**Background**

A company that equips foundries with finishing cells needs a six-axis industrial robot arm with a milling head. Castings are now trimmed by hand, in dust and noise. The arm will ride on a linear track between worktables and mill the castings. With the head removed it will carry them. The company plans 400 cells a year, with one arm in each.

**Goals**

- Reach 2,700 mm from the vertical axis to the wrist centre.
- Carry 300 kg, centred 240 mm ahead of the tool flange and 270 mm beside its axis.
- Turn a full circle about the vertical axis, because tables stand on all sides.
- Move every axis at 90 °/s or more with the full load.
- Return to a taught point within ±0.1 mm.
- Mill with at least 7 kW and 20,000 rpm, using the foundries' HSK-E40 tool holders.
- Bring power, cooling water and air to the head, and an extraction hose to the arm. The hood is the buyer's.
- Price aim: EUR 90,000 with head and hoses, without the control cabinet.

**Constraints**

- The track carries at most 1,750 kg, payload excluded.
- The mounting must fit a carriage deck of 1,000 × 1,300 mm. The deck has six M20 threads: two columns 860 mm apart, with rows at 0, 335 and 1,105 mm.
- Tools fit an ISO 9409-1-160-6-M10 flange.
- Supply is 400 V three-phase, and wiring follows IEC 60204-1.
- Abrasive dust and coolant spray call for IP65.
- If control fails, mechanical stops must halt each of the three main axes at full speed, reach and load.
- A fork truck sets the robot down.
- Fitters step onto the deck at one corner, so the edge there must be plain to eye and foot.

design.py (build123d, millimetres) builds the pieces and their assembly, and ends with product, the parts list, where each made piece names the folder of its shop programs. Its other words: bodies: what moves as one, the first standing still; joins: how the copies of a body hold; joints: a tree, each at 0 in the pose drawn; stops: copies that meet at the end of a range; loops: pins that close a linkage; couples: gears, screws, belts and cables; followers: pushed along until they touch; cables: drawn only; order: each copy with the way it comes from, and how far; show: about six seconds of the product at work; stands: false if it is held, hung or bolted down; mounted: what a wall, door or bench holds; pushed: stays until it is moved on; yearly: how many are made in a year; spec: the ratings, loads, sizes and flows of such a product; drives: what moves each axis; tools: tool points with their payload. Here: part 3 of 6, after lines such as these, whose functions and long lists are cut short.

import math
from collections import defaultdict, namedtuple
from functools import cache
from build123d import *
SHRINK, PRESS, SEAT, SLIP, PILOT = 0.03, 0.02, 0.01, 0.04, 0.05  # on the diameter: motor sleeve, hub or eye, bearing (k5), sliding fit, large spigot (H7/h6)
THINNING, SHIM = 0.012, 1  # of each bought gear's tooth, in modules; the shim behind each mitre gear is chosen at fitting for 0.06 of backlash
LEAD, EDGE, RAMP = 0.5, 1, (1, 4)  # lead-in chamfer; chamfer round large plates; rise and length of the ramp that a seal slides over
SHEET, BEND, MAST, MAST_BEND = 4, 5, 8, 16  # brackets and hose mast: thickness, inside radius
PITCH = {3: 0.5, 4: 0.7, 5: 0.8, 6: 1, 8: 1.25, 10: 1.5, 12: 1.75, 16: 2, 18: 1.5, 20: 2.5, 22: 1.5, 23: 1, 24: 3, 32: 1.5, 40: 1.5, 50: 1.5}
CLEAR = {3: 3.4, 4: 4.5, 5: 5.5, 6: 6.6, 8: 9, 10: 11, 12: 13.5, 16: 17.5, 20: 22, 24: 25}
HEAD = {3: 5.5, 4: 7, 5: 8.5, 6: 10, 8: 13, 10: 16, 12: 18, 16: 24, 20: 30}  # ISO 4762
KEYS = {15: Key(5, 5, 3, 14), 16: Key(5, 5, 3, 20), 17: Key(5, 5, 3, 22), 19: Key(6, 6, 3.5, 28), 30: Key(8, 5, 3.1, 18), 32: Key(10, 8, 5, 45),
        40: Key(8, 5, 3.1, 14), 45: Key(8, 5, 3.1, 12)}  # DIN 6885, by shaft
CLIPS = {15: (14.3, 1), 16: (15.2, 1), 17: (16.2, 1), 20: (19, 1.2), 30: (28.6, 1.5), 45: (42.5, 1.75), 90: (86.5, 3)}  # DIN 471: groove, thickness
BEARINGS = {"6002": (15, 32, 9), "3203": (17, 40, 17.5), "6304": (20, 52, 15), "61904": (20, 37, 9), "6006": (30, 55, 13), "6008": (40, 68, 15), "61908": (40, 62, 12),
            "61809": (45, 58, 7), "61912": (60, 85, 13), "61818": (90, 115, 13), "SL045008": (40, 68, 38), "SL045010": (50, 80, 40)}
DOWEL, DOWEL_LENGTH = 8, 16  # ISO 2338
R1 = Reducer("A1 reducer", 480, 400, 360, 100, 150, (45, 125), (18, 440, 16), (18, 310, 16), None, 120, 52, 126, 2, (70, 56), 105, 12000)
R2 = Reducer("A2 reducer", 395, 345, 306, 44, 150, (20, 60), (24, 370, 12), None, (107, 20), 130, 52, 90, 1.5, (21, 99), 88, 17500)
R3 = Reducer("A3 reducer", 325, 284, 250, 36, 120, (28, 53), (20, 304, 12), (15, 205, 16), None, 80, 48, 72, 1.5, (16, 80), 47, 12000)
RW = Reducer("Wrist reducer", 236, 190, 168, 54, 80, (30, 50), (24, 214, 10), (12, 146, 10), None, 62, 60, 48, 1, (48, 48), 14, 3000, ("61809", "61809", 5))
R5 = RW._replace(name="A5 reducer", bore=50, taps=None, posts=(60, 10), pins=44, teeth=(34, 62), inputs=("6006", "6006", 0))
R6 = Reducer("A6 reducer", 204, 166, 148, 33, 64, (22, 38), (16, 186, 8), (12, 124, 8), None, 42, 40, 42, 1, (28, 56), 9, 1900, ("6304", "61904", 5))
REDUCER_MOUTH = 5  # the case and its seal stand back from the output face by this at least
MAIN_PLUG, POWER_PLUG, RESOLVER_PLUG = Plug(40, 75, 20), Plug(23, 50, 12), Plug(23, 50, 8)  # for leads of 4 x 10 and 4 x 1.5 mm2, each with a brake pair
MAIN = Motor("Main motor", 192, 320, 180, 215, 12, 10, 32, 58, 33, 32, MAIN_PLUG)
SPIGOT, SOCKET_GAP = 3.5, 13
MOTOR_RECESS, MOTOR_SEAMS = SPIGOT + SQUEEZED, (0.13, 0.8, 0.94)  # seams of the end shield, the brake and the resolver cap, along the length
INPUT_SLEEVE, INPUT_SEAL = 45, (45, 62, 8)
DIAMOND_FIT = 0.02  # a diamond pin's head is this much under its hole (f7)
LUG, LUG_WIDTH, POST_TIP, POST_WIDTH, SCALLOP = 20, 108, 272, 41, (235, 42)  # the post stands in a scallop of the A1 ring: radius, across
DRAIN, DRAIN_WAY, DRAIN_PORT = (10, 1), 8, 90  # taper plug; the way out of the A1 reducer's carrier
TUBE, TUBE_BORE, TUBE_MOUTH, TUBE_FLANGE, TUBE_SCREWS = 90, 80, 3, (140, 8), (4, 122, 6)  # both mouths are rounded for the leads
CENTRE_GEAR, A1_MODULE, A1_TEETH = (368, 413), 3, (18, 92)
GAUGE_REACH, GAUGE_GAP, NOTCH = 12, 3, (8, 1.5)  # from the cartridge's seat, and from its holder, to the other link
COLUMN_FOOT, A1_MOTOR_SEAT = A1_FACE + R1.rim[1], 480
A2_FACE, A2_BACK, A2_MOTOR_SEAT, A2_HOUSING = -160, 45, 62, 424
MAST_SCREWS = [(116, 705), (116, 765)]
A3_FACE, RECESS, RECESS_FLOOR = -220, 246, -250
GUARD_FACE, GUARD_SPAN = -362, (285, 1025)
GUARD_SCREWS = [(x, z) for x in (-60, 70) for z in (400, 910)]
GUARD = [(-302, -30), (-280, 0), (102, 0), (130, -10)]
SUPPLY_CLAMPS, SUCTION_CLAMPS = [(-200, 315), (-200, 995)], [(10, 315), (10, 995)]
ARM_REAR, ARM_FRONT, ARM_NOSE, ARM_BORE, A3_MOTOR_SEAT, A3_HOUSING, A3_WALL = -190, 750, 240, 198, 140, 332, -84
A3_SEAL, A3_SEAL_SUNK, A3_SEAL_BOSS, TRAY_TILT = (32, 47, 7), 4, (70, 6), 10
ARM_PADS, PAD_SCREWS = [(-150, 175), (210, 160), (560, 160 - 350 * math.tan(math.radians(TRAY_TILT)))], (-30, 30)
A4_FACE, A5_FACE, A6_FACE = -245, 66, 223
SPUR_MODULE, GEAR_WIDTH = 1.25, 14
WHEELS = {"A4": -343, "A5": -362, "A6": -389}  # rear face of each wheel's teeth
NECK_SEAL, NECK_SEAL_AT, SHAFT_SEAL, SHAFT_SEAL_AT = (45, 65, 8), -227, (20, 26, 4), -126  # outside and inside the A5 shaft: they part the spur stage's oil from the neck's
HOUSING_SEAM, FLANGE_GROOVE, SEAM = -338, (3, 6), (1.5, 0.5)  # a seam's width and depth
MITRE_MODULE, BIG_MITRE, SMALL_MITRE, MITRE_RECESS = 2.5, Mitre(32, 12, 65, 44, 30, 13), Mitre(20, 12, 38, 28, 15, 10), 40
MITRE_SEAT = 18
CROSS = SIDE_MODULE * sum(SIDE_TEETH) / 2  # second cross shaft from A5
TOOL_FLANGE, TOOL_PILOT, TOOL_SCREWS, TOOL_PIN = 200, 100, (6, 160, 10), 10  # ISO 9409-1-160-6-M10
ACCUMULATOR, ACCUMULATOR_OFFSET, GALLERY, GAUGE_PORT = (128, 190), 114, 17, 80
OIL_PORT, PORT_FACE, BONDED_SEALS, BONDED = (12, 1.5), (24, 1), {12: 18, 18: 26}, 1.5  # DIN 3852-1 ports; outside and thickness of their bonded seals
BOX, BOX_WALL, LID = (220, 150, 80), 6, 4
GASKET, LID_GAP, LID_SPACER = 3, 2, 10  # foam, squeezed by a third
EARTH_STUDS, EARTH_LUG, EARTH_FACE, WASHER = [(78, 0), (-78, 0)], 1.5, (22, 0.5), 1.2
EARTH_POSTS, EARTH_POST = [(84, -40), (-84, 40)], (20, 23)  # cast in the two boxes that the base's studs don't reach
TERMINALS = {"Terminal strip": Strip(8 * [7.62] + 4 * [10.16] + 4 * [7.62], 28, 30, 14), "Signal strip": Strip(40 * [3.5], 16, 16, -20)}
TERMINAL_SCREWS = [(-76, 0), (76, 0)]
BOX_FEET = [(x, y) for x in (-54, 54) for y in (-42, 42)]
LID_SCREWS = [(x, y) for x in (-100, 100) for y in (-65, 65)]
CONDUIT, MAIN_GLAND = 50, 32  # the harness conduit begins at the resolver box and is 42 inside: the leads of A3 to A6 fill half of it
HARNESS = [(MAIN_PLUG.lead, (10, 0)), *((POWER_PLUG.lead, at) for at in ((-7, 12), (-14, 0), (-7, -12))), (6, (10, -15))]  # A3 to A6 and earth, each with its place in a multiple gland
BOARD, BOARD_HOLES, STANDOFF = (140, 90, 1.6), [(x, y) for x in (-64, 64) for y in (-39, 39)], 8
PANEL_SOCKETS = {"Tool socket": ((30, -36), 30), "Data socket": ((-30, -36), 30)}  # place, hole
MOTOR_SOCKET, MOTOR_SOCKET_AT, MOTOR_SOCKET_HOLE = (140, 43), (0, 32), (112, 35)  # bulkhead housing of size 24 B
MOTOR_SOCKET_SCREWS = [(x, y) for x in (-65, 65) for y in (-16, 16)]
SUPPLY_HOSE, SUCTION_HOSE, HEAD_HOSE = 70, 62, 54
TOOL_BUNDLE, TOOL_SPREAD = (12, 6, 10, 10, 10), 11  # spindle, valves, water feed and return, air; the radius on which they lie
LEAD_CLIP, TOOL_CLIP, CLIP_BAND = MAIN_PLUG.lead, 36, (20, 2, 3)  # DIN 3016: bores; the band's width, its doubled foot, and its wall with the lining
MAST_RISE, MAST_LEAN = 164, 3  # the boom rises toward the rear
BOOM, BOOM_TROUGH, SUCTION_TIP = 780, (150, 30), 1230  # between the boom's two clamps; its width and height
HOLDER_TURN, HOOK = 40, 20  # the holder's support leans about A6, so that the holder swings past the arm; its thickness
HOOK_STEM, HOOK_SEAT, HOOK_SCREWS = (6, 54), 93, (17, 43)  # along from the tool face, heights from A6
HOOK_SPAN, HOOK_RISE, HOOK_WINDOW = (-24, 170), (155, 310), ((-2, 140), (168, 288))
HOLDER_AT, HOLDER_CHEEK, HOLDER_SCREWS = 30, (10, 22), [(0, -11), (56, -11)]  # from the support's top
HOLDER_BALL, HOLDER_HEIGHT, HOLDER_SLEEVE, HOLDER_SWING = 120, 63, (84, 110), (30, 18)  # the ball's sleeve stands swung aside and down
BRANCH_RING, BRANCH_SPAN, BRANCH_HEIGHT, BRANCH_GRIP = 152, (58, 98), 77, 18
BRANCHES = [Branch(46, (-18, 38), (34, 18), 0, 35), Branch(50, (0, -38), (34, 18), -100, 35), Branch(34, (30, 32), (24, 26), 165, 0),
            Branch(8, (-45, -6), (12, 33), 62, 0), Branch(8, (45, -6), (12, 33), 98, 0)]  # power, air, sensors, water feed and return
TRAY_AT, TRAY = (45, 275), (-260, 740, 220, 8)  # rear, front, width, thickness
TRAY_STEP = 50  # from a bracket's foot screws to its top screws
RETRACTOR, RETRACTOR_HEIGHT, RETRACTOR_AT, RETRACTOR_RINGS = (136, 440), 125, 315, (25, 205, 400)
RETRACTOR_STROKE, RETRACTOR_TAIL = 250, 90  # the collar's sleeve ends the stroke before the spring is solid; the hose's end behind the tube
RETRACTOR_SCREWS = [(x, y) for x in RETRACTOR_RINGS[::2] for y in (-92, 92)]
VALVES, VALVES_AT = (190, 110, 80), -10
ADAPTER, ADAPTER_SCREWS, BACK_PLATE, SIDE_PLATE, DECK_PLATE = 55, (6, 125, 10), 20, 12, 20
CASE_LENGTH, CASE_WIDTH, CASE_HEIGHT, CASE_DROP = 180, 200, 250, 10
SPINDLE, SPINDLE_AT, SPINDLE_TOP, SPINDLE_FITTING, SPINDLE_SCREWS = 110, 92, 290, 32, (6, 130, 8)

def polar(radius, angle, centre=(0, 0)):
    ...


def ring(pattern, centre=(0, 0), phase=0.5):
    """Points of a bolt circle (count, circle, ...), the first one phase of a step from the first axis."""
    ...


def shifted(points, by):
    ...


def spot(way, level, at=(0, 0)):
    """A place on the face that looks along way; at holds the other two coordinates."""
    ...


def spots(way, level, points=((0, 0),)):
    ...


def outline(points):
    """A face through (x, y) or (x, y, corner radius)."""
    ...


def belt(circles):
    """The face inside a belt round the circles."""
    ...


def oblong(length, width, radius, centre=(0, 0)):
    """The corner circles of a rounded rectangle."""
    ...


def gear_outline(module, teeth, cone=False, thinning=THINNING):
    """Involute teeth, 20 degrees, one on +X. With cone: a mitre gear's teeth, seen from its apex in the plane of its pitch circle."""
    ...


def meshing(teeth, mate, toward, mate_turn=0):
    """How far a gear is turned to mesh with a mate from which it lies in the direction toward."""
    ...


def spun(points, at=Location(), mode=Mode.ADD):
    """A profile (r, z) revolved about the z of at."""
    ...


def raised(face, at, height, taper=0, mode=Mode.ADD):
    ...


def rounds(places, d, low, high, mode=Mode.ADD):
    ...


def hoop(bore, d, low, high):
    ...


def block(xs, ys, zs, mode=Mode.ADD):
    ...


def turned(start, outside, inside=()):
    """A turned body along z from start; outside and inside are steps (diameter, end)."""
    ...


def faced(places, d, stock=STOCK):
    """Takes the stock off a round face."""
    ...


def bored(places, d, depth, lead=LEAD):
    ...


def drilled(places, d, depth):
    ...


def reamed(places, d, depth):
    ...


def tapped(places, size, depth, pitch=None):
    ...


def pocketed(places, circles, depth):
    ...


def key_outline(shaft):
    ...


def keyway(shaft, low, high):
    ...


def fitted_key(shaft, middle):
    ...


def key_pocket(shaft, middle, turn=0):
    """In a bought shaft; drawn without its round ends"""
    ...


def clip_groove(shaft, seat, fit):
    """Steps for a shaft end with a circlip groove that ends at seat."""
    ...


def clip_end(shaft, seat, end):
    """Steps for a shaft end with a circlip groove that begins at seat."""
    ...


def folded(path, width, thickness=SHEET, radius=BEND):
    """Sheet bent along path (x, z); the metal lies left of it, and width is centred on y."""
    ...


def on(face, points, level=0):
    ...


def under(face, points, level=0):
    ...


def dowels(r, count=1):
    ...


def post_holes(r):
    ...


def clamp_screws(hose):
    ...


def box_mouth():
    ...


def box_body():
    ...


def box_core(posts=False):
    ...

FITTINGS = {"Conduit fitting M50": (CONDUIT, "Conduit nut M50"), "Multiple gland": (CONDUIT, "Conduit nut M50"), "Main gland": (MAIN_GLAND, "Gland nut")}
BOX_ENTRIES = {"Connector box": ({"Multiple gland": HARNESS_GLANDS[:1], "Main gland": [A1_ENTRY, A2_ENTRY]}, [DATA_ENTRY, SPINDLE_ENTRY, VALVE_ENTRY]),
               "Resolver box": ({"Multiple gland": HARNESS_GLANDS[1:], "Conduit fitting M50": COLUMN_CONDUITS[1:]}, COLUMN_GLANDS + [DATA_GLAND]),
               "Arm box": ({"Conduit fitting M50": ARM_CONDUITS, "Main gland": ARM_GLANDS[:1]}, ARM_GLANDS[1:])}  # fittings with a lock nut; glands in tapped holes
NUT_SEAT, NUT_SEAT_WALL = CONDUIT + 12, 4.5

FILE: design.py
def cable_box(name, earth=(), taps=(), thread_size=None):
    """Shut all round: every lead comes in through a conduit fitting or a gland. Its earth studs pass through the floor at earth, or stand in its own posts."""
    conduits, glands = BOX_ENTRIES[name]
    with BuildPart() as box:
        add(box_body())
        add(box_core(not earth), mode=Mode.SUBTRACT)
        pocketed(spots("+Z", BOX[2] + 2), oblong(BOX[0] + 10, BOX[1] + 10, 12), 2)
        tapped(spots("+Z", BOX[2], LID_SCREWS), 6, 16)
        drilled(spots("+Z", BOX_WALL, BOX_FEET), CLEAR[6], BOX_WALL + 1)
        for fitting, places in conduits.items():
            size, _ = FITTINGS[fitting]
            faced(places, size + 12, 1)
            bored(places, size, BOX_WALL + 1, 0)
        if name == "Resolver box":
            rounds(conduits["Multiple gland"], NUT_SEAT, -BOX_WALL - 1, -NUT_SEAT_WALL, Mode.SUBTRACT)
        faced(glands, 28, 1)
        tapped(glands, 22, BOX_WALL + 3)
        if earth:
            bored(spots("+Z", BOX_WALL, earth), *EARTH_FACE, 0)  # left bright
            drilled(spots("+Z", BOX_WALL, earth), CLEAR[8], BOX_WALL + 1)
        else:
            faced(spots("+Z", EARTH_POST[1], EARTH_POSTS), EARTH_FACE[0], 2)  # left bright
            tapped(spots("+Z", EARTH_POST[1], EARTH_POSTS), 8, 15.5)
        if taps:
            tapped(spots("+Z", BOX_WALL, taps), thread_size, BOX_WALL + 2)
    return box.part


def make_connector_box():
    return cable_box("Connector box", earth=EARTH_STUDS)


def make_resolver_box():
    return cable_box("Resolver box", taps=BOARD_HOLES, thread_size=3)


def make_arm_box():
    return cable_box("Arm box", taps=[p for strip in TERMINALS.values() for p in shifted(TERMINAL_SCREWS, (0, strip.across))], thread_size=4)


def box_lid(sockets=()):
    with BuildPart() as lid:
        raised(belt(oblong(*BOX[:2], 10)), Location(), LID)
        drilled(spots("+Z", LID, LID_SCREWS), CLEAR[6], LID)
        drilled(spots("+Z", LID, EARTH_STUDS[1:]), CLEAR[8], LID)
        if sockets:
            raised(belt(oblong(*MOTOR_SOCKET_HOLE, 2, MOTOR_SOCKET_AT)), Location(), LID, mode=Mode.SUBTRACT)
            tapped(spots("+Z", LID, shifted(MOTOR_SOCKET_SCREWS, MOTOR_SOCKET_AT)), 4, LID + 2)
        for at, hole in sockets:
            drilled(spots("+Z", LID, [at]), hole, LID)
            tapped(spots("+Z", LID, ring((4, hole + 26), at)), 4, LID + 2)
    return lid.part


def make_lid_gasket():
    with BuildPart() as gasket:
        raised(belt(oblong(*BOX[:2], 10)), Location(), GASKET)
        raised(box_mouth(), Location(), GASKET, mode=Mode.SUBTRACT)
        drilled(spots("+Z", GASKET, LID_SCREWS), LID_SPACER, GASKET)
    return gasket.part


def make_box_lid():
    return box_lid()


def make_connector_panel():
    return box_lid(PANEL_SOCKETS.values())


def make_resolver_board():
    with BuildPart() as board:
        Box(*BOARD, align=(Align.CENTER, Align.CENTER, Align.MIN))
        drilled(spots("+Z", BOARD[2], BOARD_HOLES), 3.2, BOARD[2])
    return board.part


# ---------------------------------------------------------------- hose package
GUARD_MIDDLE = sum(GUARD_SPAN) / 2
GUARD_CLAMPS = [(hose, Pos(x, z - GUARD_MIDDLE, SHEET)) for hose, points in ((SUPPLY_HOSE, SUPPLY_CLAMPS), (SUCTION_HOSE, SUCTION_CLAMPS)) for x, z in points]
BRACKET_CLAMPS = [(hose, Pos(-50 - SHEET, 0, z) * Rot(0, -90, 0) * Rot(0, 0, 35)) for hose, z in ((SUPPLY_HOSE, 195), (CONDUIT, 85))]
MAST_CLAMP = Pos(MAST_RISE, 0, 260) * Rot(0, 90, 0)
BOOM_CLAMPS = [Pos(0, way * BOOM / 2, SHEET) for way in (1, -1)]
HOLDER_INLET = Pos(0, 0, HOLDER_HEIGHT) * Rot(0, 0, -HOLDER_SWING[0]) * Rot(0, -90 - HOLDER_SWING[1], 0)
HOLDER_OUTLETS = spot("+X", BRANCH_SPAN[1], (0, BRANCH_HEIGHT))
TOOL_STAR = list(zip(TOOL_BUNDLE, ring((len(TOOL_BUNDLE), 2 * TOOL_SPREAD), phase=0)))
TRAY_CLAMPS = [(SUPPLY_HOSE, Pos(-235, -42, TRAY[3]) * Rot(0, 0, 90)), (SUCTION_HOSE, Pos(-195, 45, TRAY[3]) * Rot(0, 0, 90))]
UNDER_TRAY = spot("-Z", 0, (370, -20)) * Rot(0, 0, -130)
TRAY_SEAT = Pos(TRAY_AT[0], 0, TRAY_AT[1]) * Rot(0, TRAY_TILT, 0)
TRAY_SCREWS = [((x + TRAY_STEP - TRAY_AT[0]) / math.cos(math.radians(TRAY_TILT)), y) for x, _ in ARM_PADS for y in PAD_SCREWS]
VALVE_SCREWS = [(i * (VALVES[0] / 2 - 7), j * (VALVES[1] / 2 - 15)) for i in (-1, 1) for j in (-1, 1)]


def make_hose_guard():
    with BuildPart() as guard:
        folded(GUARD, GUARD_SPAN[1] - GUARD_SPAN[0])
        drilled(spots("+Z", SHEET, shifted(GUARD_SCREWS, (0, -GUARD_MIDDLE))), CLEAR[8], SHEET)
        drilled([at for hose, seat in GUARD_CLAMPS for at in on(seat, clamp_screws(hose))], CLEAR[8], SHEET)
    return guard.part


def make_hose_bracket():
    with BuildPart() as bracket:
        folded([(-50 - SHEET, 265), (-50 - SHEET, 0), (18, 0)], 110)
        drilled(spots("+Z", SHEET, [(0, -25), (0, 25)]), CLEAR[8], SHEET)
        drilled([at for hose, seat in BRACKET_CLAMPS for at in on(seat, clamp_screws(hose))], CLEAR[8], SHEET)
    return bracket.part


def make_hose_mast():
    with BuildPart() as mast:
        folded([(-50, 0), (MAST_RISE, 0), (MAST_RISE, 330)], 36, MAST, MAST_BEND)
        drilled(spots("+Z", MAST, [polar(way * math.dist(*MAST_SCREWS) / 2, -MAST_LEAN) for way in (-1, 1)]), CLEAR[8], MAST)
        tapped(on(MAST_CLAMP, clamp_screws(SUCTION_HOSE)), 8, MAST + 3)
    return mast.part


def make_hose_boom():
    """A trough on the mast that carries the extraction hose to the rear."""
    half, height = BOOM_TROUGH[0] / 2, BOOM_TROUGH[1]
    with BuildPart() as boom:
        folded([(-half, height), (-half, 0), (half, 0), (half, height)], BOOM + 40)
        drilled([at for seat in BOOM_CLAMPS for at in on(seat, clamp_screws(SUCTION_HOSE))], CLEAR[8], SHEET)
    return boom.part


def bow(span, rise):
    """The corners of a D that is round at the front."""
    radius = (rise[1] - rise[0]) // 2 - 1
    return [(span[1], rise[0], radius), (span[1], rise[1], radius), (span[0], rise[1], 10), (span[0], rise[0], 10)]


def make_head_support():
    """Stands in a slot of the tool adapter and curves over the spindle's case to the hose holder; a straight stay closes the bow."""
    (rear, front), (low, top), (floor, roof) = HOOK_STEM, HOOK_RISE, HOOK_WINDOW[1]
    screws = [(x, HOOK / 2) for x in HOOK_SCREWS]
    with BuildPart() as support:
        raised(outline([(rear, low, 5), (rear, HOOK_SEAT), (front, HOOK_SEAT), (front, low, 3), *bow(HOOK_SPAN, HOOK_RISE)]), Location(), HOOK)
        raised(outline(bow(*HOOK_WINDOW)), Location(), HOOK, mode=Mode.SUBTRACT)
        drilled(spots("+Y", top, screws), CLEAR[10], top - roof + 1)  # for the driver
        drilled(spots("-Y", HOOK_SEAT, screws), CLEAR[8], floor - HOOK_SEAT + 1)
        tapped(spots("+Z", HOOK, shifted(HOLDER_SCREWS, (HOLDER_AT, top))), 8, HOOK + 3)
    return support.part


def tray_bracket(pad):
    """A Z between a pad of the arm and the sloping tray."""
    def tray(x):
        return TRAY_AT[1] - pad[1] - (pad[0] + x - TRAY_AT[0]) * math.tan(math.radians(TRAY_TILT))

    metal = SHEET / math.cos(math.radians(TRAY_TILT))
    web, end = TRAY_STEP / 2 + 2, TRAY_STEP + 18
    with BuildPart() as bracket:
        folded([(-18, 0), (web, 0), (web, tray(web) - metal), (end, tray(end) - metal)], 100)
        drilled(spots("+Z", SHEET, [(0, y) for y in PAD_SCREWS]), CLEAR[8], SHEET)
        drilled([Pos(TRAY_STEP, y, tray(TRAY_STEP)) * Rot(0, TRAY_TILT, 0) for y in PAD_SCREWS], CLEAR[8], SHEET)
    return bracket.part


def make_rear_tray_bracket():
    return tray_bracket(ARM_PADS[0])


def make_front_tray_bracket():
    return tray_bracket(ARM_PADS[1])


def tray_outline():
    rear, front, width, _ = TRAY
    return oblong(front - rear, width, 12, ((front + rear) / 2, 0))


def make_hose_tray():
    thickness = TRAY[3]
    with BuildPart() as tray:
        raised(belt(tray_outline()), Location(), thickness)
        chamfer(tray.edges().filter_by(Plane.XY), EDGE)
        drilled(spots("+Z", thickness, TRAY_SCREWS), CLEAR[8], thickness)
        clamps = [at for hose, seat in TRAY_CLAMPS for at in on(seat, clamp_screws(hose))]
        clamps += [Pos(0, 0, thickness) * Pos(at.position) for at in on(UNDER_TRAY, clamp_screws(CONDUIT))]
        tapped(clamps + spots("+Z", thickness, shifted(RETRACTOR_SCREWS, (RETRACTOR_AT, 0))), 8, thickness + 3)
        tapped(spots("+Z", thickness, shifted(VALVE_SCREWS, (VALVES_AT, 0))), 6, thickness + 3)
    return tray.part


# ---------------------------------------------------------------- milling head
CASE_INSIDE = CASE_WIDTH - 2 * SIDE_PLATE
DECK_LEVELS = [way * (CASE_HEIGHT - DECK_PLATE) / 2 for way in (-1, 1)]
DECK_SCREWS = (20, 85, 145)
FRONT_SCREWS = (-75, 0, 75)
BACK_SCREWS = (-95, -60, 60, 95)
SIDE_SCREWS = [(x, z) for x in DECK_SCREWS for z in DECK_LEVELS] + [(CASE_LENGTH - DECK_PLATE / 2, z) for z in FRONT_SCREWS]
BACK_HOLES = [(way * (CASE_WIDTH - SIDE_PLATE) / 2, z - CASE_DROP) for way in (-1, 1) for z in BACK_SCREWS]
SIDE_GRID = [(x, z) for x in (45, 90) for z in (-75, -25, 25, 75)]  # M6, for an extraction hood
ADAPTER_FLATS = (8, 190, 24)  # count, across, length
SPINDLE_INLETS = [Rot(0, 0, branch.turn) * Pos(branch.inlet[1], 0, SPINDLE_TOP) * Rot(0, branch.tilt, 0) for branch in BRANCHES]


def make_tool_adapter():
    """The slot for the hose holder's support looks along y."""
    clock, (flats, across, length) = Rot(0, 0, -HOLDER_TURN), ADAPTER_FLATS
    screws = on(clock, ring(TOOL_SCREWS), ADAPTER)
    with BuildPart() as adapter:
        turned(-2, [(TOOL_PILOT - SLIP, 0), (TOOL_FLANGE, length), (TOOL_FLANGE - 12, 32), (TOOL_FLANGE, ADAPTER), (TOOL_PILOT - SLIP, ADAPTER + 4)], [(70, ADAPTER + 4)])
        pocketed([clock * spot("-Z", 0) * Rot(0, 0, 360 * k / flats) for k in range(flats)], oblong(24, 90, 11, (across / 2 + 12, 0)), length + 1)
        drilled(screws, CLEAR[10], ADAPTER + 1)
        bored(screws, 18, 35, 0)
        tapped(on(clock, ring(ADAPTER_SCREWS, phase=0), ADAPTER), 10, 23)
        reamed(under(clock, [(TOOL_SCREWS[1] / 2, 0)]), TOOL_PIN, 11)
        pocketed(spots("+Y", TOOL_FLANGE / 2, [(0, ADAPTER / 2)]), [(0, way * (ADAPTER / 2 + 3), HOOK / 2 + 0.3) for way in (-1, 1)], TOOL_FLANGE / 2 - HOOK_SEAT)
        tapped(spots("+Y", HOOK_SEAT, [(0, z) for z in HOOK_SCREWS]), 8, 18)
    return adapter.part


def make_back_plate():
    with BuildPart() as plate:
        block((-CASE_WIDTH / 2, CASE_WIDTH / 2), (-CASE_HEIGHT / 2 - CASE_DROP, CASE_HEIGHT / 2 - CASE_DROP), (0, BACK_PLATE))
        bored(spots("-Z", 0), TOOL_PILOT, 5)
        drilled(spots("-Z", 0, ring(ADAPTER_SCREWS, phase=0)), CLEAR[10], BACK_PLATE + 1)
        drilled(spots("-Z", 0, BACK_HOLES), CLEAR[6], BACK_PLATE + 1)
    return plate.part


def make_side_plate():
    with BuildPart() as plate:
        block((0, CASE_LENGTH), (-CASE_HEIGHT / 2, CASE_HEIGHT / 2), (0, SIDE_PLATE))
        drilled(spots("+Z", SIDE_PLATE, SIDE_SCREWS), CLEAR[6], SIDE_PLATE + 1)
        bored(spots("+Z", SIDE_PLATE, SIDE_SCREWS), 11, 6, 0)
        tapped(spots("+Z", SIDE_PLATE, SIDE_GRID), 6, SIDE_PLATE + 2)
        tapped(spots("-X", 0, [(z, SIDE_PLATE / 2) for z in BACK_SCREWS]), 6, 17)
    return plate.part


def make_deck_plate():
    length = CASE_LENGTH - DECK_PLATE
    with BuildPart() as plate:
        block((0, length), (-CASE_INSIDE / 2, CASE_INSIDE / 2), (0, DECK_PLATE))
        bored(spots("+Z", DECK_PLATE, [(SPINDLE_AT, 0)]), SPINDLE, DECK_PLATE + 0.5)
        tapped(spots("+Z", DECK_PLATE, ring(SPINDLE_SCREWS, (SPINDLE_AT, 0))), 8, DECK_PLATE + 3)
        for way, sign in (("+Y", 1), ("-Y", -1)):
            tapped(spots(way, sign * CASE_INSIDE / 2, [(x, DECK_PLATE / 2) for x in DECK_SCREWS]), 6, 12)
    return plate.part


def make_front_plate():
    with BuildPart() as plate:
        block((-CASE_INSIDE / 2, CASE_INSIDE / 2), (-CASE_HEIGHT / 2, CASE_HEIGHT / 2), (0, DECK_PLATE))
        for way, sign in (("+X", 1), ("-X", -1)):
            tapped(spots(way, sign * CASE_INSIDE / 2, [(z, DECK_PLATE / 2) for z in FRONT_SCREWS]), 6, 12)
    return plate.part


# ---------------------------------------------------------------- bought: cycloidal reducers, output face at z = 0
Inside = namedtuple("Inside", "mouth seal races discs end gears inner outer pin_circle pin throw journal cam")


def inside_of(r):
    """The inner sizes that a reducer's catalogue sizes lead to."""
    step, outer = r.length / 80, round(0.48 * r.body)
    inner = round(0.48 * r.output)
    circle = (inner + outer) // 2 - 1
    levels = [(-round(b * step), -round(a * step)) for a, b in ((4, 11), (12, 23), (48, 59), (24, 35), (36, 47), (71, 80))]
    seal = (min(levels[0][0], -2 * REDUCER_MOUTH), min(levels[0][1], -REDUCER_MOUTH))
    return Inside(seal[1], seal, levels[1:3], levels[3:5], levels[5][1] + 2, levels[5], inner, outer,
                  circle, round(3 * circle / r.pins), round(0.55 * circle / r.pins, 1), round(0.13 * r.body), round(0.155 * r.body))


def input_bearings(r):
    """Code and rear face of the two bearings of the input shaft."""
    rear, front, depth = r.inputs
    return [(rear, inside_of(r).end), (front, -depth - BEARINGS[front][2])]


def crank_places(r):
    return ring((3, 2 * r.cranks), phase=0)


def post_outlines(r, play=0):
    size = inside_of(r)
    corner = round(0.1 * size.pin_circle)
    rim, root = 0.82 * size.pin_circle - corner, max(r.bore / 2 + 12, 0.36 * size.pin_circle) + corner
    return [belt([(*polar(radius, post + turn), corner + play) for radius, turn in ((root, 0), (rim, -20), (rim + 1, 0), (rim, 20))]) for post in (60, 180, 300)]


def make_reducer_case(r):
    size, (near, far) = inside_of(r), r.rim
    body, flange = (r.body - PILOT) / 2, r.flange / 2
    with BuildPart() as case:
        spun([(size.outer, size.mouth), (body, size.mouth), (body, -near), (flange, -near), (flange, -far), (body, -far), (body, size.end + 1), (body - 1, size.end),
              (size.outer, size.end), (size.outer, size.races[1][1]), (size.pin_circle, size.races[1][1]), (size.pin_circle, size.races[0][0]), (size.outer, size.races[0][0])])
        rounds(on(Location(), ring((r.pins, 2 * size.pin_circle), phase=0)), size.pin, size.discs[1][0], size.discs[0][1])
        rounds(on(Location(), ring(r.bolts)), r.bolts[2] if r is R2 else CLEAR[r.bolts[2]], -far, -near, Mode.SUBTRACT)
        if r is R1:
            rounds(on(Location(), ring((r.bolts[0], 2 * SCALLOP[0]), phase=0)), SCALLOP[1], -near - SCALLOP[1], -near, Mode.SUBTRACT)
    return case.part


def make_reducer_carrier(r):
    size = inside_of(r)
    with BuildPart() as carrier:
        turned(size.races[0][0], [(2 * size.inner, size.races[0][1]), (r.output - PILOT, 0)], [(r.bore, 0)] if r.inputs else [(r.bore, -4), (r.bore + 6, 0)])
        turned(size.end, [(r.output, size.races[1][0]), (2 * size.inner, size.races[1][1])], [(r.bore, size.races[1][1])])
        for post in post_outlines(r):
            raised(post, Pos(0, 0, size.races[1][1]), size.races[0][0] - size.races[1][1])
        rounds(on(Location(), crank_places(r)), size.journal, size.end, size.seal[0] + 0.1, Mode.SUBTRACT)
        rounds(on(Location(), dowels(r, 2)), DOWEL, -DOWEL_LENGTH / 2, 0, Mode.SUBTRACT)
        for pattern, depth in carrier_taps(r):
            rounds(on(Location(), ring(pattern)), pattern[2], -depth, 0, Mode.SUBTRACT)
        if r.posts:
            screw = r.posts[1]
            rounds(on(Location(), post_holes(r)), CLEAR[screw], size.end, 0, Mode.SUBTRACT)
            rounds(on(Location(), post_holes(r)), HEAD[screw] + 1, size.end, size.end + screw + 1, Mode.SUBTRACT)
        if r.inputs:
            (rear, _), (front, level) = input_bearings(r)
            bored(spots("-Z", size.end), *BEARINGS[rear][1:])
            bored(spots("+Z", 0), BEARINGS[front][1], -level)
        if r is R1:
            drilled(spots("+Z", 0, [(DRAIN_PORT, 0)]), DRAIN_WAY, -size.races[0][0])
    return carrier.part


def carrier_taps(r):
    return [(pattern, 2 * pattern[2]) for pattern in (r.taps, TUBE_SCREWS if r is R1 else None) if pattern]


def make_reducer_disc(r):
    """One lobe fewer than the case has pins. Turned over, it serves as the second disc."""
    size, rim = inside_of(r), []
    for k in range(8 * (r.pins - 1)):
        t = 360 * k / (8 * (r.pins - 1))
        centre = Vector(polar(size.pin_circle, t)) - Vector(polar(size.throw, r.pins * t + 90))
        normal = Vector(polar(size.pin_circle, t)) - Vector(polar(size.throw * r.pins, r.pins * t + 90))
        rim.append(centre - normal.normalized() * (size.pin / 2 + 0.15))
    thickness = size.discs[0][1] - size.discs[0][0] - 1
    with BuildPart() as disc:
        raised(Face(Wire([Edge.make_spline(rim, periodic=True)])), Pos(0, 0, -thickness / 2), thickness)
        rounds([Location()], r.bore + 5, -thickness, thickness, Mode.SUBTRACT)
        rounds(on(Location(), crank_places(r)), size.cam, -thickness, thickness, Mode.SUBTRACT)
        for window in post_outlines(r, size.throw + 1):
            raised(window, Pos(0, 0, -thickness), 2 * thickness, mode=Mode.SUBTRACT)
    return disc.part


def make_reducer_crank(r):
    """A crankshaft with its two journal bearings and the roller cages of its two cams."""
    size = inside_of(r)
    middle = (size.discs[0][0] + size.discs[1][1]) / 2
    with BuildPart() as crank:
        rounds([Location()], size.journal - SLIP, size.gears[1], size.seal[0])
        rounds([Pos(0, size.throw)], size.cam - SLIP, middle, size.races[0][0] - 0.1)
        rounds([Pos(0, -size.throw)], size.cam - SLIP, size.races[1][1] + 0.1, middle)
        raised(outline(ring((6, 0.7 * size.journal))), Pos(0, 0, size.gears[0]), size.gears[1] - size.gears[0])
    return crank.part


def make_reducer_gear(r):
    size = inside_of(r)
    with BuildPart() as gear:
        raised(gear_outline(r.module, r.teeth[1]), Pos(0, 0, size.gears[0]), size.gears[1] - size.gears[0])
        raised(outline(ring((6, 0.7 * size.journal))), Pos(0, 0, size.gears[0]), size.gears[1] - size.gears[0], mode=Mode.SUBTRACT)
    return gear.part


def sun_teeth(r, low, high=None):
    gears = inside_of(r).gears
    raised(gear_outline(r.module, r.teeth[0]), Pos(0, 0, low) * Rot(0, 0, meshing(*r.teeth, 180)), high - low if high else gears[1] - gears[0])


def motor_sleeve(end):
    """The end of an input gear that is keyed and shrunk onto a main motor's shaft."""
    turned(8, [(INPUT_SLEEVE, end)])
    rounds([Location()], MAIN.shaft - PRESS - SHRINK, 8, MAIN.reach, Mode.SUBTRACT)
    keyway(MAIN.shaft, 8, MAIN.reach)


def make_a1_input_gear():
    top = A1_MOTOR_SEAT - CENTRE_GEAR[1]
    with BuildPart() as gear:
        motor_sleeve(top)
        raised(gear_outline(A1_MODULE, A1_TEETH[0]), Pos(0, 0, top), 24)
    return gear.part


def make_a1_centre_gear():
    (low, high), (_, seat, width) = CENTRE_GEAR, BEARINGS["61818"]
    with BuildPart() as gear:
        sun_teeth(R1, low)
        rounds([Location()], seat + 16, low, high)
        raised(gear_outline(A1_MODULE, A1_TEETH[1]), Pos(0, 0, high - 24), 24)
        rounds([Location()], seat - 6, low, high, Mode.SUBTRACT)
        rounds([Pos(0, 0, low), Pos(0, 0, high - width)], seat, 0, width, Mode.SUBTRACT)
    return gear.part


def make_a2_input_gear():
    low = A2_MOTOR_SEAT - A2_FACE - R2.length
    with BuildPart() as gear:
        motor_sleeve(low - 4)
        rounds([Location()], 26, low - 4, low)
        sun_teeth(R2, low)
    return gear.part


def make_a3_input_gear():
    """Its teeth pass clear of the seal's lip, which then rides up a cone onto the ground land."""
    low = A3_MOTOR_SEAT - A3_FACE - R3.length
    with BuildPart() as gear:
        motor_sleeve(64)
        spun([(0, 64), (A3_SEAL[0] / 2, 64), (A3_SEAL[0] / 2, low - 1 - RAMP[1]), (A3_SEAL[0] / 2 - 2, low - 1), (10, low - 1), (10, low), (0, low)])
        sun_teeth(R3, low)
    return gear.part


def make_a4_input_gear():
    """Its teeth are the shoulder for the wheel and for the rear bearing; a circlip holds it in the front one."""
    wheel, end = WHEELS["A4"] - A4_FACE, inside_of(RW).end
    with BuildPart() as gear:
        turned(wheel - 4, [*clip_groove(45, wheel, -SLIP), (45 + PRESS, wheel + GEAR_WIDTH), (45 + SEAT, -RW.inputs[2]), *clip_end(45, -RW.inputs[2], -1)])
        sun_teeth(RW, wheel + GEAR_WIDTH, end)
        key_pocket(45, wheel + GEAR_WIDTH / 2)
        rounds([Location()], 36, wheel - 4, 0, Mode.SUBTRACT)
    return gear.part


def make_a5_input_gear():
    """Its two bearings lie between its teeth and the mitre gear's shim."""
    with BuildPart() as gear:
        turned(-R5.length, [(30 + SEAT, 0), (30 + PRESS, A5_FACE - MITRE_RECESS)])
        sun_teeth(R5, -R5.length, inside_of(R5).end)
        key_pocket(30, A5_FACE + BIG_MITRE.key - BIG_MITRE.back, 180 / BIG_MITRE.teeth)
    return gear.part


def make_a6_input_gear():
    """Its teeth are the shoulder for the mitre gear's shim and for the rear bearing; a circlip holds it in the front one."""
    seat = CROSS + SMALL_MITRE.back - A6_FACE
    with BuildPart() as gear:
        turned(seat - MITRE_SEAT, [(15 + PRESS, seat + SHIM), (20 + SEAT, -R6.inputs[2]), *clip_end(20, -R6.inputs[2], -1)])
        sun_teeth(R6, seat + SHIM, inside_of(R6).end)
        key_pocket(15, seat - SMALL_MITRE.key, 180 / SMALL_MITRE.teeth)
    return gear.part


def make_mitre_gear(m):
    """A straight bevel gear of 45 degrees, apex at the origin."""
    pitch = MITRE_MODULE * m.teeth / 2
    tip, root = MITRE_MODULE / math.sqrt(2), 1.4 * MITRE_MODULE / math.sqrt(2)
    toe, teeth = 1 - m.face / (pitch * math.sqrt(2)), gear_outline(MITRE_MODULE, m.teeth, cone=True)
    with BuildPart() as gear:
        loft([Pos(0, 0, k * pitch) * teeth.scale(k) for k in (0.6, m.back / pitch + 0.1)], ruled=True)
        spun([(m.bore / 2, toe * (pitch + root)), (toe * (pitch - root), toe * (pitch + root)), (toe * (pitch + 2 * tip), toe * (pitch - 2 * tip)),
              (pitch + 2 * tip, pitch - 2 * tip), (pitch - 3 * root, pitch + 3 * root), (m.hub / 2, pitch + 3 * root), (m.hub / 2, m.back), (m.bore / 2, m.back)], mode=Mode.INTERSECT)
        if m is not SMALL_MITRE:
            rounds([Location()], 42, 0, MITRE_RECESS, Mode.SUBTRACT)
        keyway(m.bore, 0, m.back)
    return gear.part


# ---------------------------------------------------------------- bought: servomotors, flange face at z = 0
def motor_levels(m):
    """Depths of the stator's ends, the rear shield and the end cover's floor, and the radius of the bore."""
    return [-round(k * m.length) for k in (0.1, 0.62, 0.7)] + [6 - m.length, round(0.41 * m.side)]


def motor_outline(m):
    half, notch = m.side / 2, m.circle / math.sqrt(8) - HEAD[m.screw] / 2 - 2
    return outline([(i * x, j * y, r) for i, j in ((1, 1), (-1, 1), (-1, -1), (1, -1)) for x, y, r in [(half, notch, 3), (notch, notch, 8), (notch, half, 3)][::i * j]])


def motor_sockets(m):
    """Power and resolver socket: angled, opening toward the flange."""
    return spots("+Z", 65 - m.length, [((m.side + plug.thread + SOCKET_GAP) / 2, way * (plug.thread + SOCKET_GAP) / 2) for way, plug in ((-1, m.plug), (1, RESOLVER_PLUG))])


def motor_seams(m, *shares):
    rim = Face(Wire.make_rect(m.side + 2, m.side + 2), [motor_outline(m).outer_wire().offset_2d(-1)])
    for share in shares:
        raised(rim, Pos(0, 0, -round(share * m.length)), SEAM[0], mode=Mode.SUBTRACT)


def make_motor_housing(m):
    front, back, shield, _, bore = motor_levels(m)
    with BuildPart() as housing:
        raised(belt(oblong(m.side, m.side, 10)), Pos(0, 0, -m.ears), m.ears)
        raised(motor_outline(m), Pos(0, 0, back - 2), -back + 2 - m.ears)
        chamfer(housing.edges().group_by(Axis.Z)[0], 1)
        motor_seams(m, MOTOR_SEAMS[0])
        turned(-1, [(m.pilot - SLIP, SPIGOT)])
        rounds(on(Location(), ring((4, m.circle))), CLEAR[m.screw], -m.ears, 0, Mode.SUBTRACT)
        spun([(0, SPIGOT), (m.shaft / 2 + 4, SPIGOT), (m.shaft / 2 + 4, -4), (m.shaft + 4, -4), (m.shaft + 4, front + 4), (bore, front + 4), (bore, shield), (0, shield)], mode=Mode.SUBTRACT)
    return housing.part


def make_motor_cover(m):
    _, back, shield, floor, bore = motor_levels(m)
    with BuildPart() as cover:
        raised(motor_outline(m), Pos(0, 0, -m.length), m.length + back - 2)
        chamfer(cover.edges().group_by(Axis.Z)[0], 2)
        motor_seams(m, *MOTOR_SEAMS[1:])
        turned(-m.length - 14, [(0.2 * m.side, -m.length - 3), (0.45 * m.side, 1 - m.length)])
        spun([(0, back), (m.shaft + 4, back), (m.shaft + 4, shield), (bore, shield), (bore, floor), (0, floor)], mode=Mode.SUBTRACT)
        for at, plug in zip(motor_sockets(m), (m.plug, RESOLVER_PLUG)):
            block((m.side / 2 - 2, at.position.X), sorted((0, 1.4 * at.position.Y)), (38 - m.length, 62 - m.length))
            rounds([at], plug.thread + 5, -30, 0)
            rounds([at], plug.thread, 0, 12)
    return cover.part


def make_motor_stator(m):
    front, back, _, _, bore = motor_levels(m)
    gap = round(0.6 * bore) + 0.5
    with BuildPart() as stator:
        spun([(gap, front - 16), (gap + 3, front - 16), (gap + 3, front, 5), (bore - 4, front, 5), (bore - 4, front - 16), (bore, front - 16),
              (bore, back + 16), (bore - 4, back + 16), (bore - 4, back, 5), (gap + 3, back, 5), (gap + 3, back + 16), (gap, back + 16)])
    return stator.part


def make_motor_rotor(m):
    front, back, shield, floor, bore = motor_levels(m)
    journal = m.shaft + 6 - SLIP
    with BuildPart() as rotor:
        turned(floor + 2, [(20 - SLIP, floor + 26), (journal, back - 3), (journal + 6, back + 16), (2 * round(0.6 * bore), front - 16), (journal + 6, -18), (journal, 0), (m.shaft - PRESS, m.reach)])
        fitted_key(m.shaft, m.reach - KEYS[m.shaft].length / 2 - 3)
    return rotor.part


def make_motor_bearing(m):
    return make_ring(m.shaft + 6, 2 * m.shaft + 8, 13.9)


def make_motor_brake(m):
    _, _, shield, floor, bore = motor_levels(m)
    with BuildPart() as brake:
        turned(floor + 28, [(1.6 * bore, floor + 33), (1.3 * bore, floor + 39), (1.8 * bore, shield)], [(m.shaft + 6.5, shield)])
    return brake.part


def make_motor_resolver():
    return make_ring(20.6, 52, 22)


def make_motor_plug(p):
    with BuildPart() as plug:
        turned(0, [(p.thread + 5, 18), (p.thread + 1, p.length - 10), (0.8 * p.thread, p.length)])
        rounds([Location()], p.thread, 0, 14, Mode.SUBTRACT)
    return plug.part


# ---------------------------------------------------------------- bought: standard parts and fittings
def hexagon(across):
    return outline(ring((6, across / math.cos(math.pi / 6)), phase=0))


def make_ring(bore, d, width):
    with BuildPart() as part:
        hoop(bore, d, 0, width)
    return part.part


def make_screw(size, length):
    with BuildPart() as screw:
        spun([(0, -length), (size / 2 - 0.5, -length), (size / 2, 0.5 - length), (size / 2, 0), (HEAD[size] / 2, 0), (HEAD[size] / 2, 0.9 * size), (0.44 * HEAD[size], size), (0, size)])
        raised(hexagon(0.8 * size), Pos(0, 0, 0.45 * size), size, mode=Mode.SUBTRACT)
    return screw.part


def make_foot_bolt():
    with BuildPart() as bolt:
        turned(-60, [(24, 1)])
        raised(hexagon(36), Location(), 15)
    return bolt.part


def make_set_screw():
    with BuildPart() as screw:
        turned(-6, [(6, 0)])
        raised(hexagon(3), Pos(0, 0, -2), 2, mode=Mode.SUBTRACT)
    return screw.part


def make_dowel(d, length):
    with BuildPart() as pin:
        turned(0, [(d, length)])
    return pin.part


def make_diamond_pin(d, length):
    """Its shank is pressed in. Its head slides in on two lands only, and leaves room along x, toward the round pin or spigot."""
    land, half = d / 8, d / 2
    with BuildPart() as pin:
        turned(0, [(d, length / 2 - LEAD), (0.9 * d, length / 2 + LEAD), (d - DIAMOND_FIT, length)])
        for way in (-1, 1):
            raised(outline([(way * x, y) for x, y in ((land, -half), (d, -half), (d, half), (land, half), (0.35 * d, 0))]), Pos(0, 0, length / 2), length / 2, mode=Mode.SUBTRACT)
    return pin.part


def make_key(shaft):
    with BuildPart() as key:
        raised(key_outline(shaft), Location(), KEYS[shaft].height)
    return key.part


def make_split_ring(bore, d, thickness):
    with BuildPart() as clip:
        hoop(bore, d, 0, thickness)
        block((-d, 0), (-d / 16, d / 16), (0, thickness), Mode.SUBTRACT)
    return clip.part


def make_circlip(shaft):
    groove, thickness = CLIPS[shaft]
    return make_split_ring(groove, 1.05 * shaft + 2.25, thickness)


def make_inner_ring(bore, d, width):
    land, track = (bore / 2 + k * (d - bore) for k in (0.16, 0.1))
    with BuildPart() as race:
        spun([(bore / 2, 0), (land, 0), (land, 0.2 * width - SLIP), (track, 0.2 * width - SLIP), (track, 0.8 * width + SLIP), (land, 0.8 * width + SLIP), (land, width), (bore / 2, width)])
    return race.part

def make_outer_ring(bore, d, width):
    """The outer ring with its rolling elements."""
    track, land = (bore + 0.2 * (d - bore) + SLIP) / 2, (d - 0.32 * (d - bore)) / 2
    with BuildPart() as race:
        spun([(land, 0), (d / 2, 0), (d / 2, width), (land, width), (land, 0.8 * width), (track, 0.8 * width), (track, 0.2 * width), (land, 0.2 * width)])
    return race.part


def main_bearing(r):
    size = inside_of(r)
    return 2 * size.inner, 2 * size.outer, min(high - low for low, high in size.races)


def output_seal(r):
    size = inside_of(r)
    return r.output, 2 * size.outer, size.seal[1] - size.seal[0]


def make_lip_seal(shaft, d, width):
    """The lip is drawn free, 0.7 inside its track; that of the narrow series, which goes with needle bearings, 0.3."""
    lip, back = shaft / 2 - (0.7 if width > SHAFT_SEAL[2] else 0.3), (d - shaft) / 8
    with BuildPart() as seal:
        spun([(shaft / 2 + 0.4, width), (d / 2, width), (d / 2, 0), (d / 2 - back, 0), (d / 2 - back, 0.7 * width), (lip + 1.5 * back, 0.7 * width), (lip + 1.5 * back, 0.1 * width), (lip, 0.25 * width)])
    return seal.part


def make_o_ring(bore, cord):
    with BuildPart() as part:
        Torus((bore + cord) / 2, cord / 2)
    return part.part


def make_buffer(d, height, thread, stud):
    with BuildPart() as buffer:
        spun([(0, -stud), (thread / 2, -stud), (thread / 2, 0), (d / 2, 0), (d / 2, height, 3), (0, height)])
    return buffer.part


def make_crush_buffer(b):
    """A tube that folds between its base and its cap; drawn solid"""
    with BuildPart() as buffer:
        turned(-b.stud, [(b.thread, 0), (b.d, 4), (b.d - 4, b.height - 4), (b.d, b.height)])
    return buffer.part


def make_grease_nipple():
    with BuildPart() as nipple:
        turned(-5.5, [(6, 0), (4.5, 7), (6.5, 11)])
        raised(hexagon(7), Location(), 3)
        rounds([Location()], 2, -5.5, 11, Mode.SUBTRACT)
    return nipple.part


def make_oil_plug(thread):
    with BuildPart() as plug:
        turned(-12, [(thread, 0), (thread + 5, 4)])
        raised(hexagon(thread / 2 - 1), Pos(0, 0, -3.5), 7.5, mode=Mode.SUBTRACT)
    return plug.part


def make_taper_plug(thread):
    with BuildPart() as plug:
        turned(-8, [(thread, 0)])
        raised(hexagon(min(thread / 2, 8)), Pos(0, 0, -4), 4, mode=Mode.SUBTRACT)
    return plug.part


def make_burst_plug():
    with BuildPart() as plug:
        turned(-12, [(OIL_PORT[0], 1)])
        raised(hexagon(19), Location(), 10)
    return plug.part


def make_breather():
    with BuildPart() as breather:
        turned(-5, [(5, 0), (7, 12)])
        raised(hexagon(8), Location(), 4)
        rounds([Location()], 2.5, -5, 10, Mode.SUBTRACT)
    return breather.part


def make_coolant_coupling():
    with BuildPart() as coupling:
        turned(-34, [(14, -22), (18, 0), (20, 32)], [(8, 32)])
        raised(hexagon(22), Location(), 8)
        rounds([Location()], 8, 0, 8, Mode.SUBTRACT)
    return coupling.part


def pole_places(s):
    return [sum(s.poles[:k]) + (pitch - sum(s.poles)) / 2 for k, pitch in enumerate(s.poles)]


def make_terminal_strip(s):
    foot, body, half = TERMINAL_SCREWS[1][0] + 5, sum(s.poles) / 2, s.width / 2
    with BuildPart() as strip:
        block((-foot, foot), (-half, half), (0, 3))
        block((-body, body), (-half, half), (3, s.height))
        for x, pitch in zip(pole_places(s), s.poles):
            block((x - pitch / 3, x + pitch / 3), (-pitch / 3, pitch / 3), (s.height - 6, s.height), Mode.SUBTRACT)
        rounds(on(Location(), TERMINAL_SCREWS), CLEAR[4], 0, 3, Mode.SUBTRACT)
    return strip.part


def make_sealing_cap(d, depth):
    with BuildPart() as cap:
        rounds([Location()], d + 0.4, 0, depth)
        rounds([Location()], d - 4, 0, depth - 1.5, Mode.SUBTRACT)
    return cap.part


def make_earth_lug():
    with BuildPart() as lug:
        hoop(8.4, 16, 0, EARTH_LUG)
        block((-4, 4), (7, 14), (0, EARTH_LUG))
        rounds(spots("+Y", 13, [(0, 4.1)]), 8, 0, 10)
    return lug.part


def make_nut():
    with BuildPart() as nut:
        raised(hexagon(13), Location(), 6.8)
        rounds([Location()], 8, 0, 6.8, Mode.SUBTRACT)
    return nut.part


def make_gauge_cartridge():
    with BuildPart() as cartridge:
        turned(1 - GAUGE_REACH, [(3, -8), (8, 0), (13, 14), (15, 22)])
    return cartridge.part


def make_accumulator():
    radius, length = ACCUMULATOR[0] / 2, ACCUMULATOR[1]
    with BuildPart() as accumulator:
        spun([(0, -12), (9, -12), (9, 0), (17, 0), (17, 22), (radius, 42, 50), (radius, length - 32, 50), (16, length - 12), (16, length), (0, length)])
        spun([(0, -12), (4, -12), (4, 24), (radius - 6, 46, 44), (radius - 6, length - 36, 44), (0, length - 14)], mode=Mode.SUBTRACT)
    return accumulator.part


def make_pressure_gauge():
    with BuildPart() as gauge:
        turned(-12, [(OIL_PORT[0], 1)])
        raised(hexagon(19), Location(), 8)
        spun([(0, 8), (32, 8, 4), (32, 34), (28, 34), (28, 32), (0, 32)])
    return gauge.part


def make_test_port():
    with BuildPart() as port:
        turned(-12, [(OIL_PORT[0], 0), (19, 8), (16, 14), (20, 30)])
    return port.part


def make_cable_gland(size, stud, bore):
    with BuildPart() as gland:
        turned(-stud, [(size, 0), (size + 2, 22)])
        raised(hexagon(size + 1), Location(), 6)
        rounds([Location()], bore, -stud, 22, Mode.SUBTRACT)
    return gland.part


def make_conduit_fitting(size):
    with BuildPart() as fitting:
        turned(-15, [(size, 0), (size + 10, 28)], [(size - 7, 4), (size + 1, 28)])
    return fitting.part


def make_multiple_gland():
    """Its cap squeezes a rubber insert onto each lead; drawn as one body"""
    with BuildPart() as gland:
        turned(-15, [(CONDUIT, 0), (CONDUIT + 4, 28)])
        raised(hexagon(CONDUIT + 5), Pos(0, 0, 2) * Rot(0, 0, 30), 6)
        rounds([Location()], CONDUIT - 7, -15, 4, Mode.SUBTRACT)
        for d, at in HARNESS:
            rounds([Pos(*at)], d, 4, 28, Mode.SUBTRACT)
    return gland.part


def make_conduit_nut(size):
    return make_ring(size, size + 10, 6)


def make_panel_socket(hole):
    with BuildPart() as socket:
        raised(belt(oblong(hole + 20, hole + 20, 4)), Location(), 4)
        turned(-20, [(hole - 1, 0), (hole + 4, 30)])
        rounds([Location()], hole - 4, 8, 30, Mode.SUBTRACT)
        block((-2, 2), (hole / 2 - 5, hole / 2), (8, 28))
        rounds(on(Location(), ring((6, hole / 2))), 3, 8, 22)
        rounds(on(Location(), ring((4, hole + 26))), CLEAR[4], 0, 4, Mode.SUBTRACT)
    return socket.part


def make_motor_socket():
    """Six modules in an earthed frame: three for the main motors, two for the wrist motors, one for the brakes."""
    (length, width), module = MOTOR_SOCKET_HOLE, 16
    main, wrist, brakes = (6, 1, 3), (2.5, 2, 3), (1.6, 3, 4)  # pin, columns, rows
    with BuildPart() as socket:
        raised(belt(oblong(*MOTOR_SOCKET, 4)), Location(), 4)
        raised(belt(oblong(length + 8, width + 7, 4)), Location(), 28)
        raised(belt(oblong(length - 1, width - 1, 2)), Pos(0, 0, -20), 20)
        raised(belt(oblong(length, width, 2)), Pos(0, 0, 8), 20, mode=Mode.SUBTRACT)
        for k, (d, columns, rows) in enumerate((main, main, wrist, wrist, brakes, main)):
            with Locations(Pos(module * (k - 2.5), 0, 15)), GridLocations(module / columns, (width - 2) / rows, columns, rows):
                Cylinder(d / 2, 14)
        rounds([Pos(length / 2 - 5, 0)], 6, 8, 25)
        rounds(on(Location(), MOTOR_SOCKET_SCREWS), CLEAR[4], 0, 4, Mode.SUBTRACT)
    return socket.part


def make_board_spacer():
    with BuildPart() as spacer:
        turned(-5, [(3, 0), (5.5, STANDOFF)])
        rounds([Location()], 3, 2, STANDOFF, Mode.SUBTRACT)
    return spacer.part


def hose_centre(hose):
    return hose / 2 + 18


def make_hose_clamp(hose):
    """The ribs that catch in the hose's corrugation are left out"""
    axis = spot("+Y", 0, (0, hose_centre(hose)))
    with BuildPart() as clamp:
        raised(belt(oblong(hose + 64, 36, 5)), Location(), 8)
        block((-hose / 3, hose / 3), (-15, 15), (0, 30))
        spun([(0, -18), (hose / 2 + 12, -18, 4), (hose / 2 + 12, 18, 4), (0, 18)], axis)
        rounds([axis], hose + 1, -20, 20, Mode.SUBTRACT)
        rounds(on(Location(), clamp_screws(hose)), CLEAR[8], 0, 8, Mode.SUBTRACT)
    return clamp.part


def clip_eye(bore):
    """Seen from the clip's screw."""
    radius = bore / 2 + CLIP_BAND[2]
    return spot("-X", 0, (-radius - HEAD[8] / 2 - 4, radius + 0.5))


def make_line_clip(bore, lines):
    """The screw draws the band shut on its rubber. That is drawn as squeezed onto the lines, in one body with the band"""
    (width, foot, wall), eye = CLIP_BAND, clip_eye(bore)
    with BuildPart() as clip:
        block((-width / 2, width / 2), (eye.position.Y, 0), (0, foot))
        rounds([Location()], width, 0, foot)
        rounds([eye], bore + 2 * wall, -width / 2, width / 2)
        for d, at in lines:
            rounds([eye * Pos(*at)], d, -width / 2, width / 2, Mode.SUBTRACT)
        rounds([Location()], CLEAR[8], 0, foot, Mode.SUBTRACT)
    return clip.part


def make_head_holder():
    """Grips the end of the retractor's hose in a ball joint; its branch ring parts the lines. Ball and socket are drawn as one"""
    (sleeve, length), (cheek, depth), width = HOLDER_SLEEVE, HOLDER_CHEEK, BRANCH_SPAN[1] - BRANCH_SPAN[0]
    axis, saddle = spot("+X", 0, (0, HOLDER_HEIGHT)), (HOLDER_SCREWS[0][0] - 14, HOLDER_SCREWS[1][0] + 14)
    with BuildPart() as holder:
        with Locations(axis):
            Sphere(HOLDER_BALL / 2)
        rounds([axis], HOLDER_BALL - 14, 0, BRANCH_SPAN[0])
        spun([(0, -width), (BRANCH_RING / 2, -width, 6), (BRANCH_RING / 2, 0, 6), (0, 0)], HOLDER_OUTLETS)
        spun([(0, 0), (sleeve / 2, 0), (sleeve / 2, length - 30), (sleeve / 2 + 6, length - 30, 4), (sleeve / 2 + 6, length, 8), (0, length)], HOLDER_INLET)
        block(saddle, (-HOOK / 2, HOOK / 2 + cheek), (0, 18))
        block(saddle, (HOOK / 2, HOOK / 2 + cheek), (-depth, 0))
        with Locations(axis):
            Sphere(HOLDER_BALL / 2 - 12, mode=Mode.SUBTRACT)
        rounds([axis], HOLDER_BALL - 34, 0, BRANCH_SPAN[0] + 8, Mode.SUBTRACT)
        rounds([HOLDER_INLET], HEAD_HOSE + 1, 0, length, Mode.SUBTRACT)
        rounds([HOLDER_OUTLETS], BRANCH_RING - 16, 6 - width, -BRANCH_GRIP, Mode.SUBTRACT)
        for branch in BRANCHES:
            rounds(on(HOLDER_OUTLETS, [branch.outlet]), branch.d + 1, -BRANCH_GRIP, 0, Mode.SUBTRACT)
        rounds(spots("+Y", HOOK / 2, HOLDER_SCREWS), CLEAR[8], 0, cheek, Mode.SUBTRACT)
    return holder.part


def make_retractor():
    """Corrugated outer tube with three clamp rings, two feet and the ball seat of the outlet."""
    radius, length = RETRACTOR[0] / 2, RETRACTOR[1]
    axis, way = spot("+X", 0, (0, RETRACTOR_HEIGHT)), HEAD_HOSE / 2 + 2
    ribs = [(radius - 4 * (k % 2), z) for k, z in enumerate(range(0, length + 1, 10))]
    with BuildPart() as retractor:
        spun([(0, -10), (way + 22, -10), *ribs, (way + 26, length + 12), (way + 26, length + 30), (0, length + 30)], axis)
        rounds([axis * Pos(0, 0, x) for x in RETRACTOR_RINGS], 2 * radius + 20, -16, 16)
        for x in RETRACTOR_RINGS[::2]:
            block((x - 14, x + 14), (-45, 45), (0, RETRACTOR_HEIGHT - 50))
            block((x - 16, x + 16), (-104, 104), (0, 8))
        spun([(0, -10), (way, -10), (way, 10), (radius - 9, 10), (radius - 9, length - 10), (way, length - 10), (way + 16, length + 30), (0, length + 30)], axis, Mode.SUBTRACT)
        rounds(on(Location(), RETRACTOR_SCREWS), CLEAR[8], 0, 8, Mode.SUBTRACT)
    return retractor.part


def make_retractor_spring():
    wire, coils, length = 5, 16, RETRACTOR[1] - 60
    pitch = (length - wire) / coils
    with BuildPart() as spring:
        coil = Edge.make_helix(pitch, length - wire, HEAD_HOSE / 2 + 18, center=(0, 0, wire / 2))
        sweep(Face(Wire.make_circle(wire / 2, Plane(coil @ 0, z_dir=coil % 0))), coil, is_frenet=True)
    return spring.part


def make_retractor_collar():
    """Two shells that clamp the hose; their seam and the ribs that catch in its corrugation are left out"""
    length = RETRACTOR[1] - 20 - RETRACTOR_STROKE
    with BuildPart() as collar:
        turned(0, [(RETRACTOR[0] - 18.4, 40), (HEAD_HOSE + 30, 55), (HEAD_HOSE + 18, length)], [(HEAD_HOSE - 0.5, 55), (HEAD_HOSE + 4, length)])
    return collar.part


def make_valve_terminal():
    length, width, height = VALVES
    with BuildPart() as terminal:
        block((-length / 2, length / 2), (-width / 2, width / 2), (0, 8))
        block((15 - length / 2, length / 2 - 15), (-width / 2, width / 2), (8, 35))
        for x in range(-65, 66, 26):
            block((x - 11, x + 11), (5 - width / 2, width / 2 - 5), (35, height))
        rounds(on(Location(), VALVE_SCREWS), CLEAR[6], 0, 8, Mode.SUBTRACT)
    return terminal.part


def make_spindle_body():
    """Motor spindle, from the face of its mounting flange. On top: power, air and sensors, and the feed and return of its water jacket."""
    with BuildPart() as body:
        turned(-60, [(80, -40), (104, -14), (SPINDLE_SCREWS[1] + 18, 0), (SPINDLE - SLIP, CASE_HEIGHT + 20), (84, SPINDLE_TOP)])
        rounds([Location()], 50, -60, CASE_HEIGHT, Mode.SUBTRACT)
        rounds(on(Location(), ring(SPINDLE_SCREWS)), CLEAR[8], -14, 0, Mode.SUBTRACT)
        for branch, at in zip(BRANCHES, SPINDLE_INLETS):
            rounds([at], branch.inlet[0], -14, SPINDLE_FITTING)
    return body.part


def make_spindle_rotor():
    """The spindle's shaft with an HSK-E40 holder and an end mill."""
    with BuildPart() as rotor:
        turned(-140, [(10, -105), (24, -78), (40, -62), (50 - SLIP, CASE_HEIGHT - 0.1)])
    return rotor.part


# ---------------------------------------------------------------- the list of pieces
ORANGE, SILVER, BLACK = "#f26a1b paint", "#c3c5c9 paint", "#1e1e20 paint"
IRON, ALLOY, LIGHT, MILD = "ductile iron", "alloy steel 42CrMo4", "aluminium 6061-T6", "mild steel S235"
MADE = {
    (IRON, BLACK): ["Base"],
    (IRON, ORANGE): ["Column", "Link arm"],
    (IRON, SILVER): ["Wrist neck", "Swivel head"],
    ("aluminium A356", ORANGE): ["Arm", "Resolver box"],
    ("aluminium A356", SILVER): ["Wrist housing"],
    ("aluminium A356", BLACK): ["Connector box", "Arm box"],
    (ALLOY, "steel"): ["A4 pinion", "A5 pinion", "A6 pinion", "A5 shaft", "A6 shaft", "Cross shaft", "Pivot pin", "Rod pin"],
    (ALLOY, "blackened steel"): ["Tool flange", "Stop slider"],
    (ALLOY, ORANGE): ["Stop lug"],
    (ALLOY, "chrome"): ["Piston rod"],
    ("case-hardening steel 16MnCr5", "steel"): ["A4 wheel", "A5 wheel", "A6 wheel", "Large side gear", "Small side gear"],
    ("steel C45", "steel"): ["Drive shaft", "Coupling", "Bearing spacer", "Seal carrier", "Distance sleeve", "Bearing sleeve", "Cable tube"],
    ("steel C45", "blackened steel"): ["Rod eye", "Manifold", "Thrust ring"],
    ("structural steel S355", BLACK): ["Cylinder eye", "Cylinder barrel", "Hose mast"],
    ("cast iron", "blackened steel"): ["Piston"],
    (IRON, "blackened steel"): ["Rod guide"],
    (MILD, "#8d9094 paint"): ["Carriage plate"],
    (MILD, ORANGE): ["End bar", "Corner edge"],
    (MILD, BLACK): ["Stop cover", "Cable guard", "Hose guard", "Hose bracket", "Rear tray bracket", "Front tray bracket", "Box lid", "Connector panel"],
    (MILD, "zinc steel"): ["Bearing retainer", "Gauge block", "A4 gauge bridge", "A6 gauge bridge"],
    (LIGHT, SILVER): ["Oval cover", "Round cover"],
    (LIGHT, BLACK): ["Tool adapter", "Back plate", "Head support"],
    ("aluminium 5052-H32", BLACK): ["Hose boom"],
    (LIGHT, "aluminium"): ["Hose tray", "Side plate", "Deck plate", "Front plate"],
    ("foam", "black rubber"): ["Lid gasket"],  # closed-cell EPDM
    ("FR4", "green plastic"): ["Resolver board"],
}
PIECES = {name: {"folder": name.lower().replace(" ", "_"), "material": material, "finish": finish} for (material, finish), names in MADE.items() for name in names}


def thread(male, d, at, length, pitch=None):
    """A thread that runs down from the place at."""
    return {"male": male, "d": d, "pitch": pitch or PITCH[d], "from": list(at.position), "to": list((at * Pos(0, 0, -length)).position)}


def buy(name, sold_as, finish="steel", material="steel", kg=None, threads=()):
    PIECES[name] = {"bought": sold_as, "finish": finish, "material": material}
    PIECES[name].update({"grams": round(1000 * kg)} if kg else {}, **{"threads": threads} if threads else {})


def ratio(r):
    """Turns of the input gear for one turn of the carrier in the case."""
    return 1 + r.pins * r.teeth[1] / r.teeth[0]


REDUCER_INPUTS = {R1: ["A1 centre gear", "A1 input gear"], R2: ["A2 input gear"], R3: ["A3 input gear"], RW: ["A4 input gear"], R5: ["A5 input gear"], R6: ["A6 input gear"]}
for r, inputs in REDUCER_INPUTS.items():
    unit = f"cycloidal reducer {r.flange} x {r.length}, {ratio(r):.0f}:1, {r.peak} Nm in starting and stopping, with main bearings and input gear"
    buy(f"{r.name} case", unit, ORANGE if r.length > 100 else SILVER, kg=0.26 * r.kg,
        threads=[thread(False, r.bolts[2], at, r.rim[1] - r.rim[0]) for at in under(Location(), ring(r.bolts), -r.rim[1]) if r is R2])
    buy(f"{r.name} carrier", unit, kg=0.43 * r.kg, threads=[thread(False, pattern[2], at, depth) for pattern, depth in carrier_taps(r) for at in on(Location(), ring(pattern))])
    for part, share in (("disc", 0.065), ("crank", 0.018), ("inner race", 0.007), ("outer race", 0.018)):
        buy(f"{r.name} {part}", unit, kg=share * r.kg)
    buy(f"{r.name} seal", unit, "black rubber", "rubber FKM")
    for name in [f"{r.name} gear"] + inputs:
        buy(name, unit)
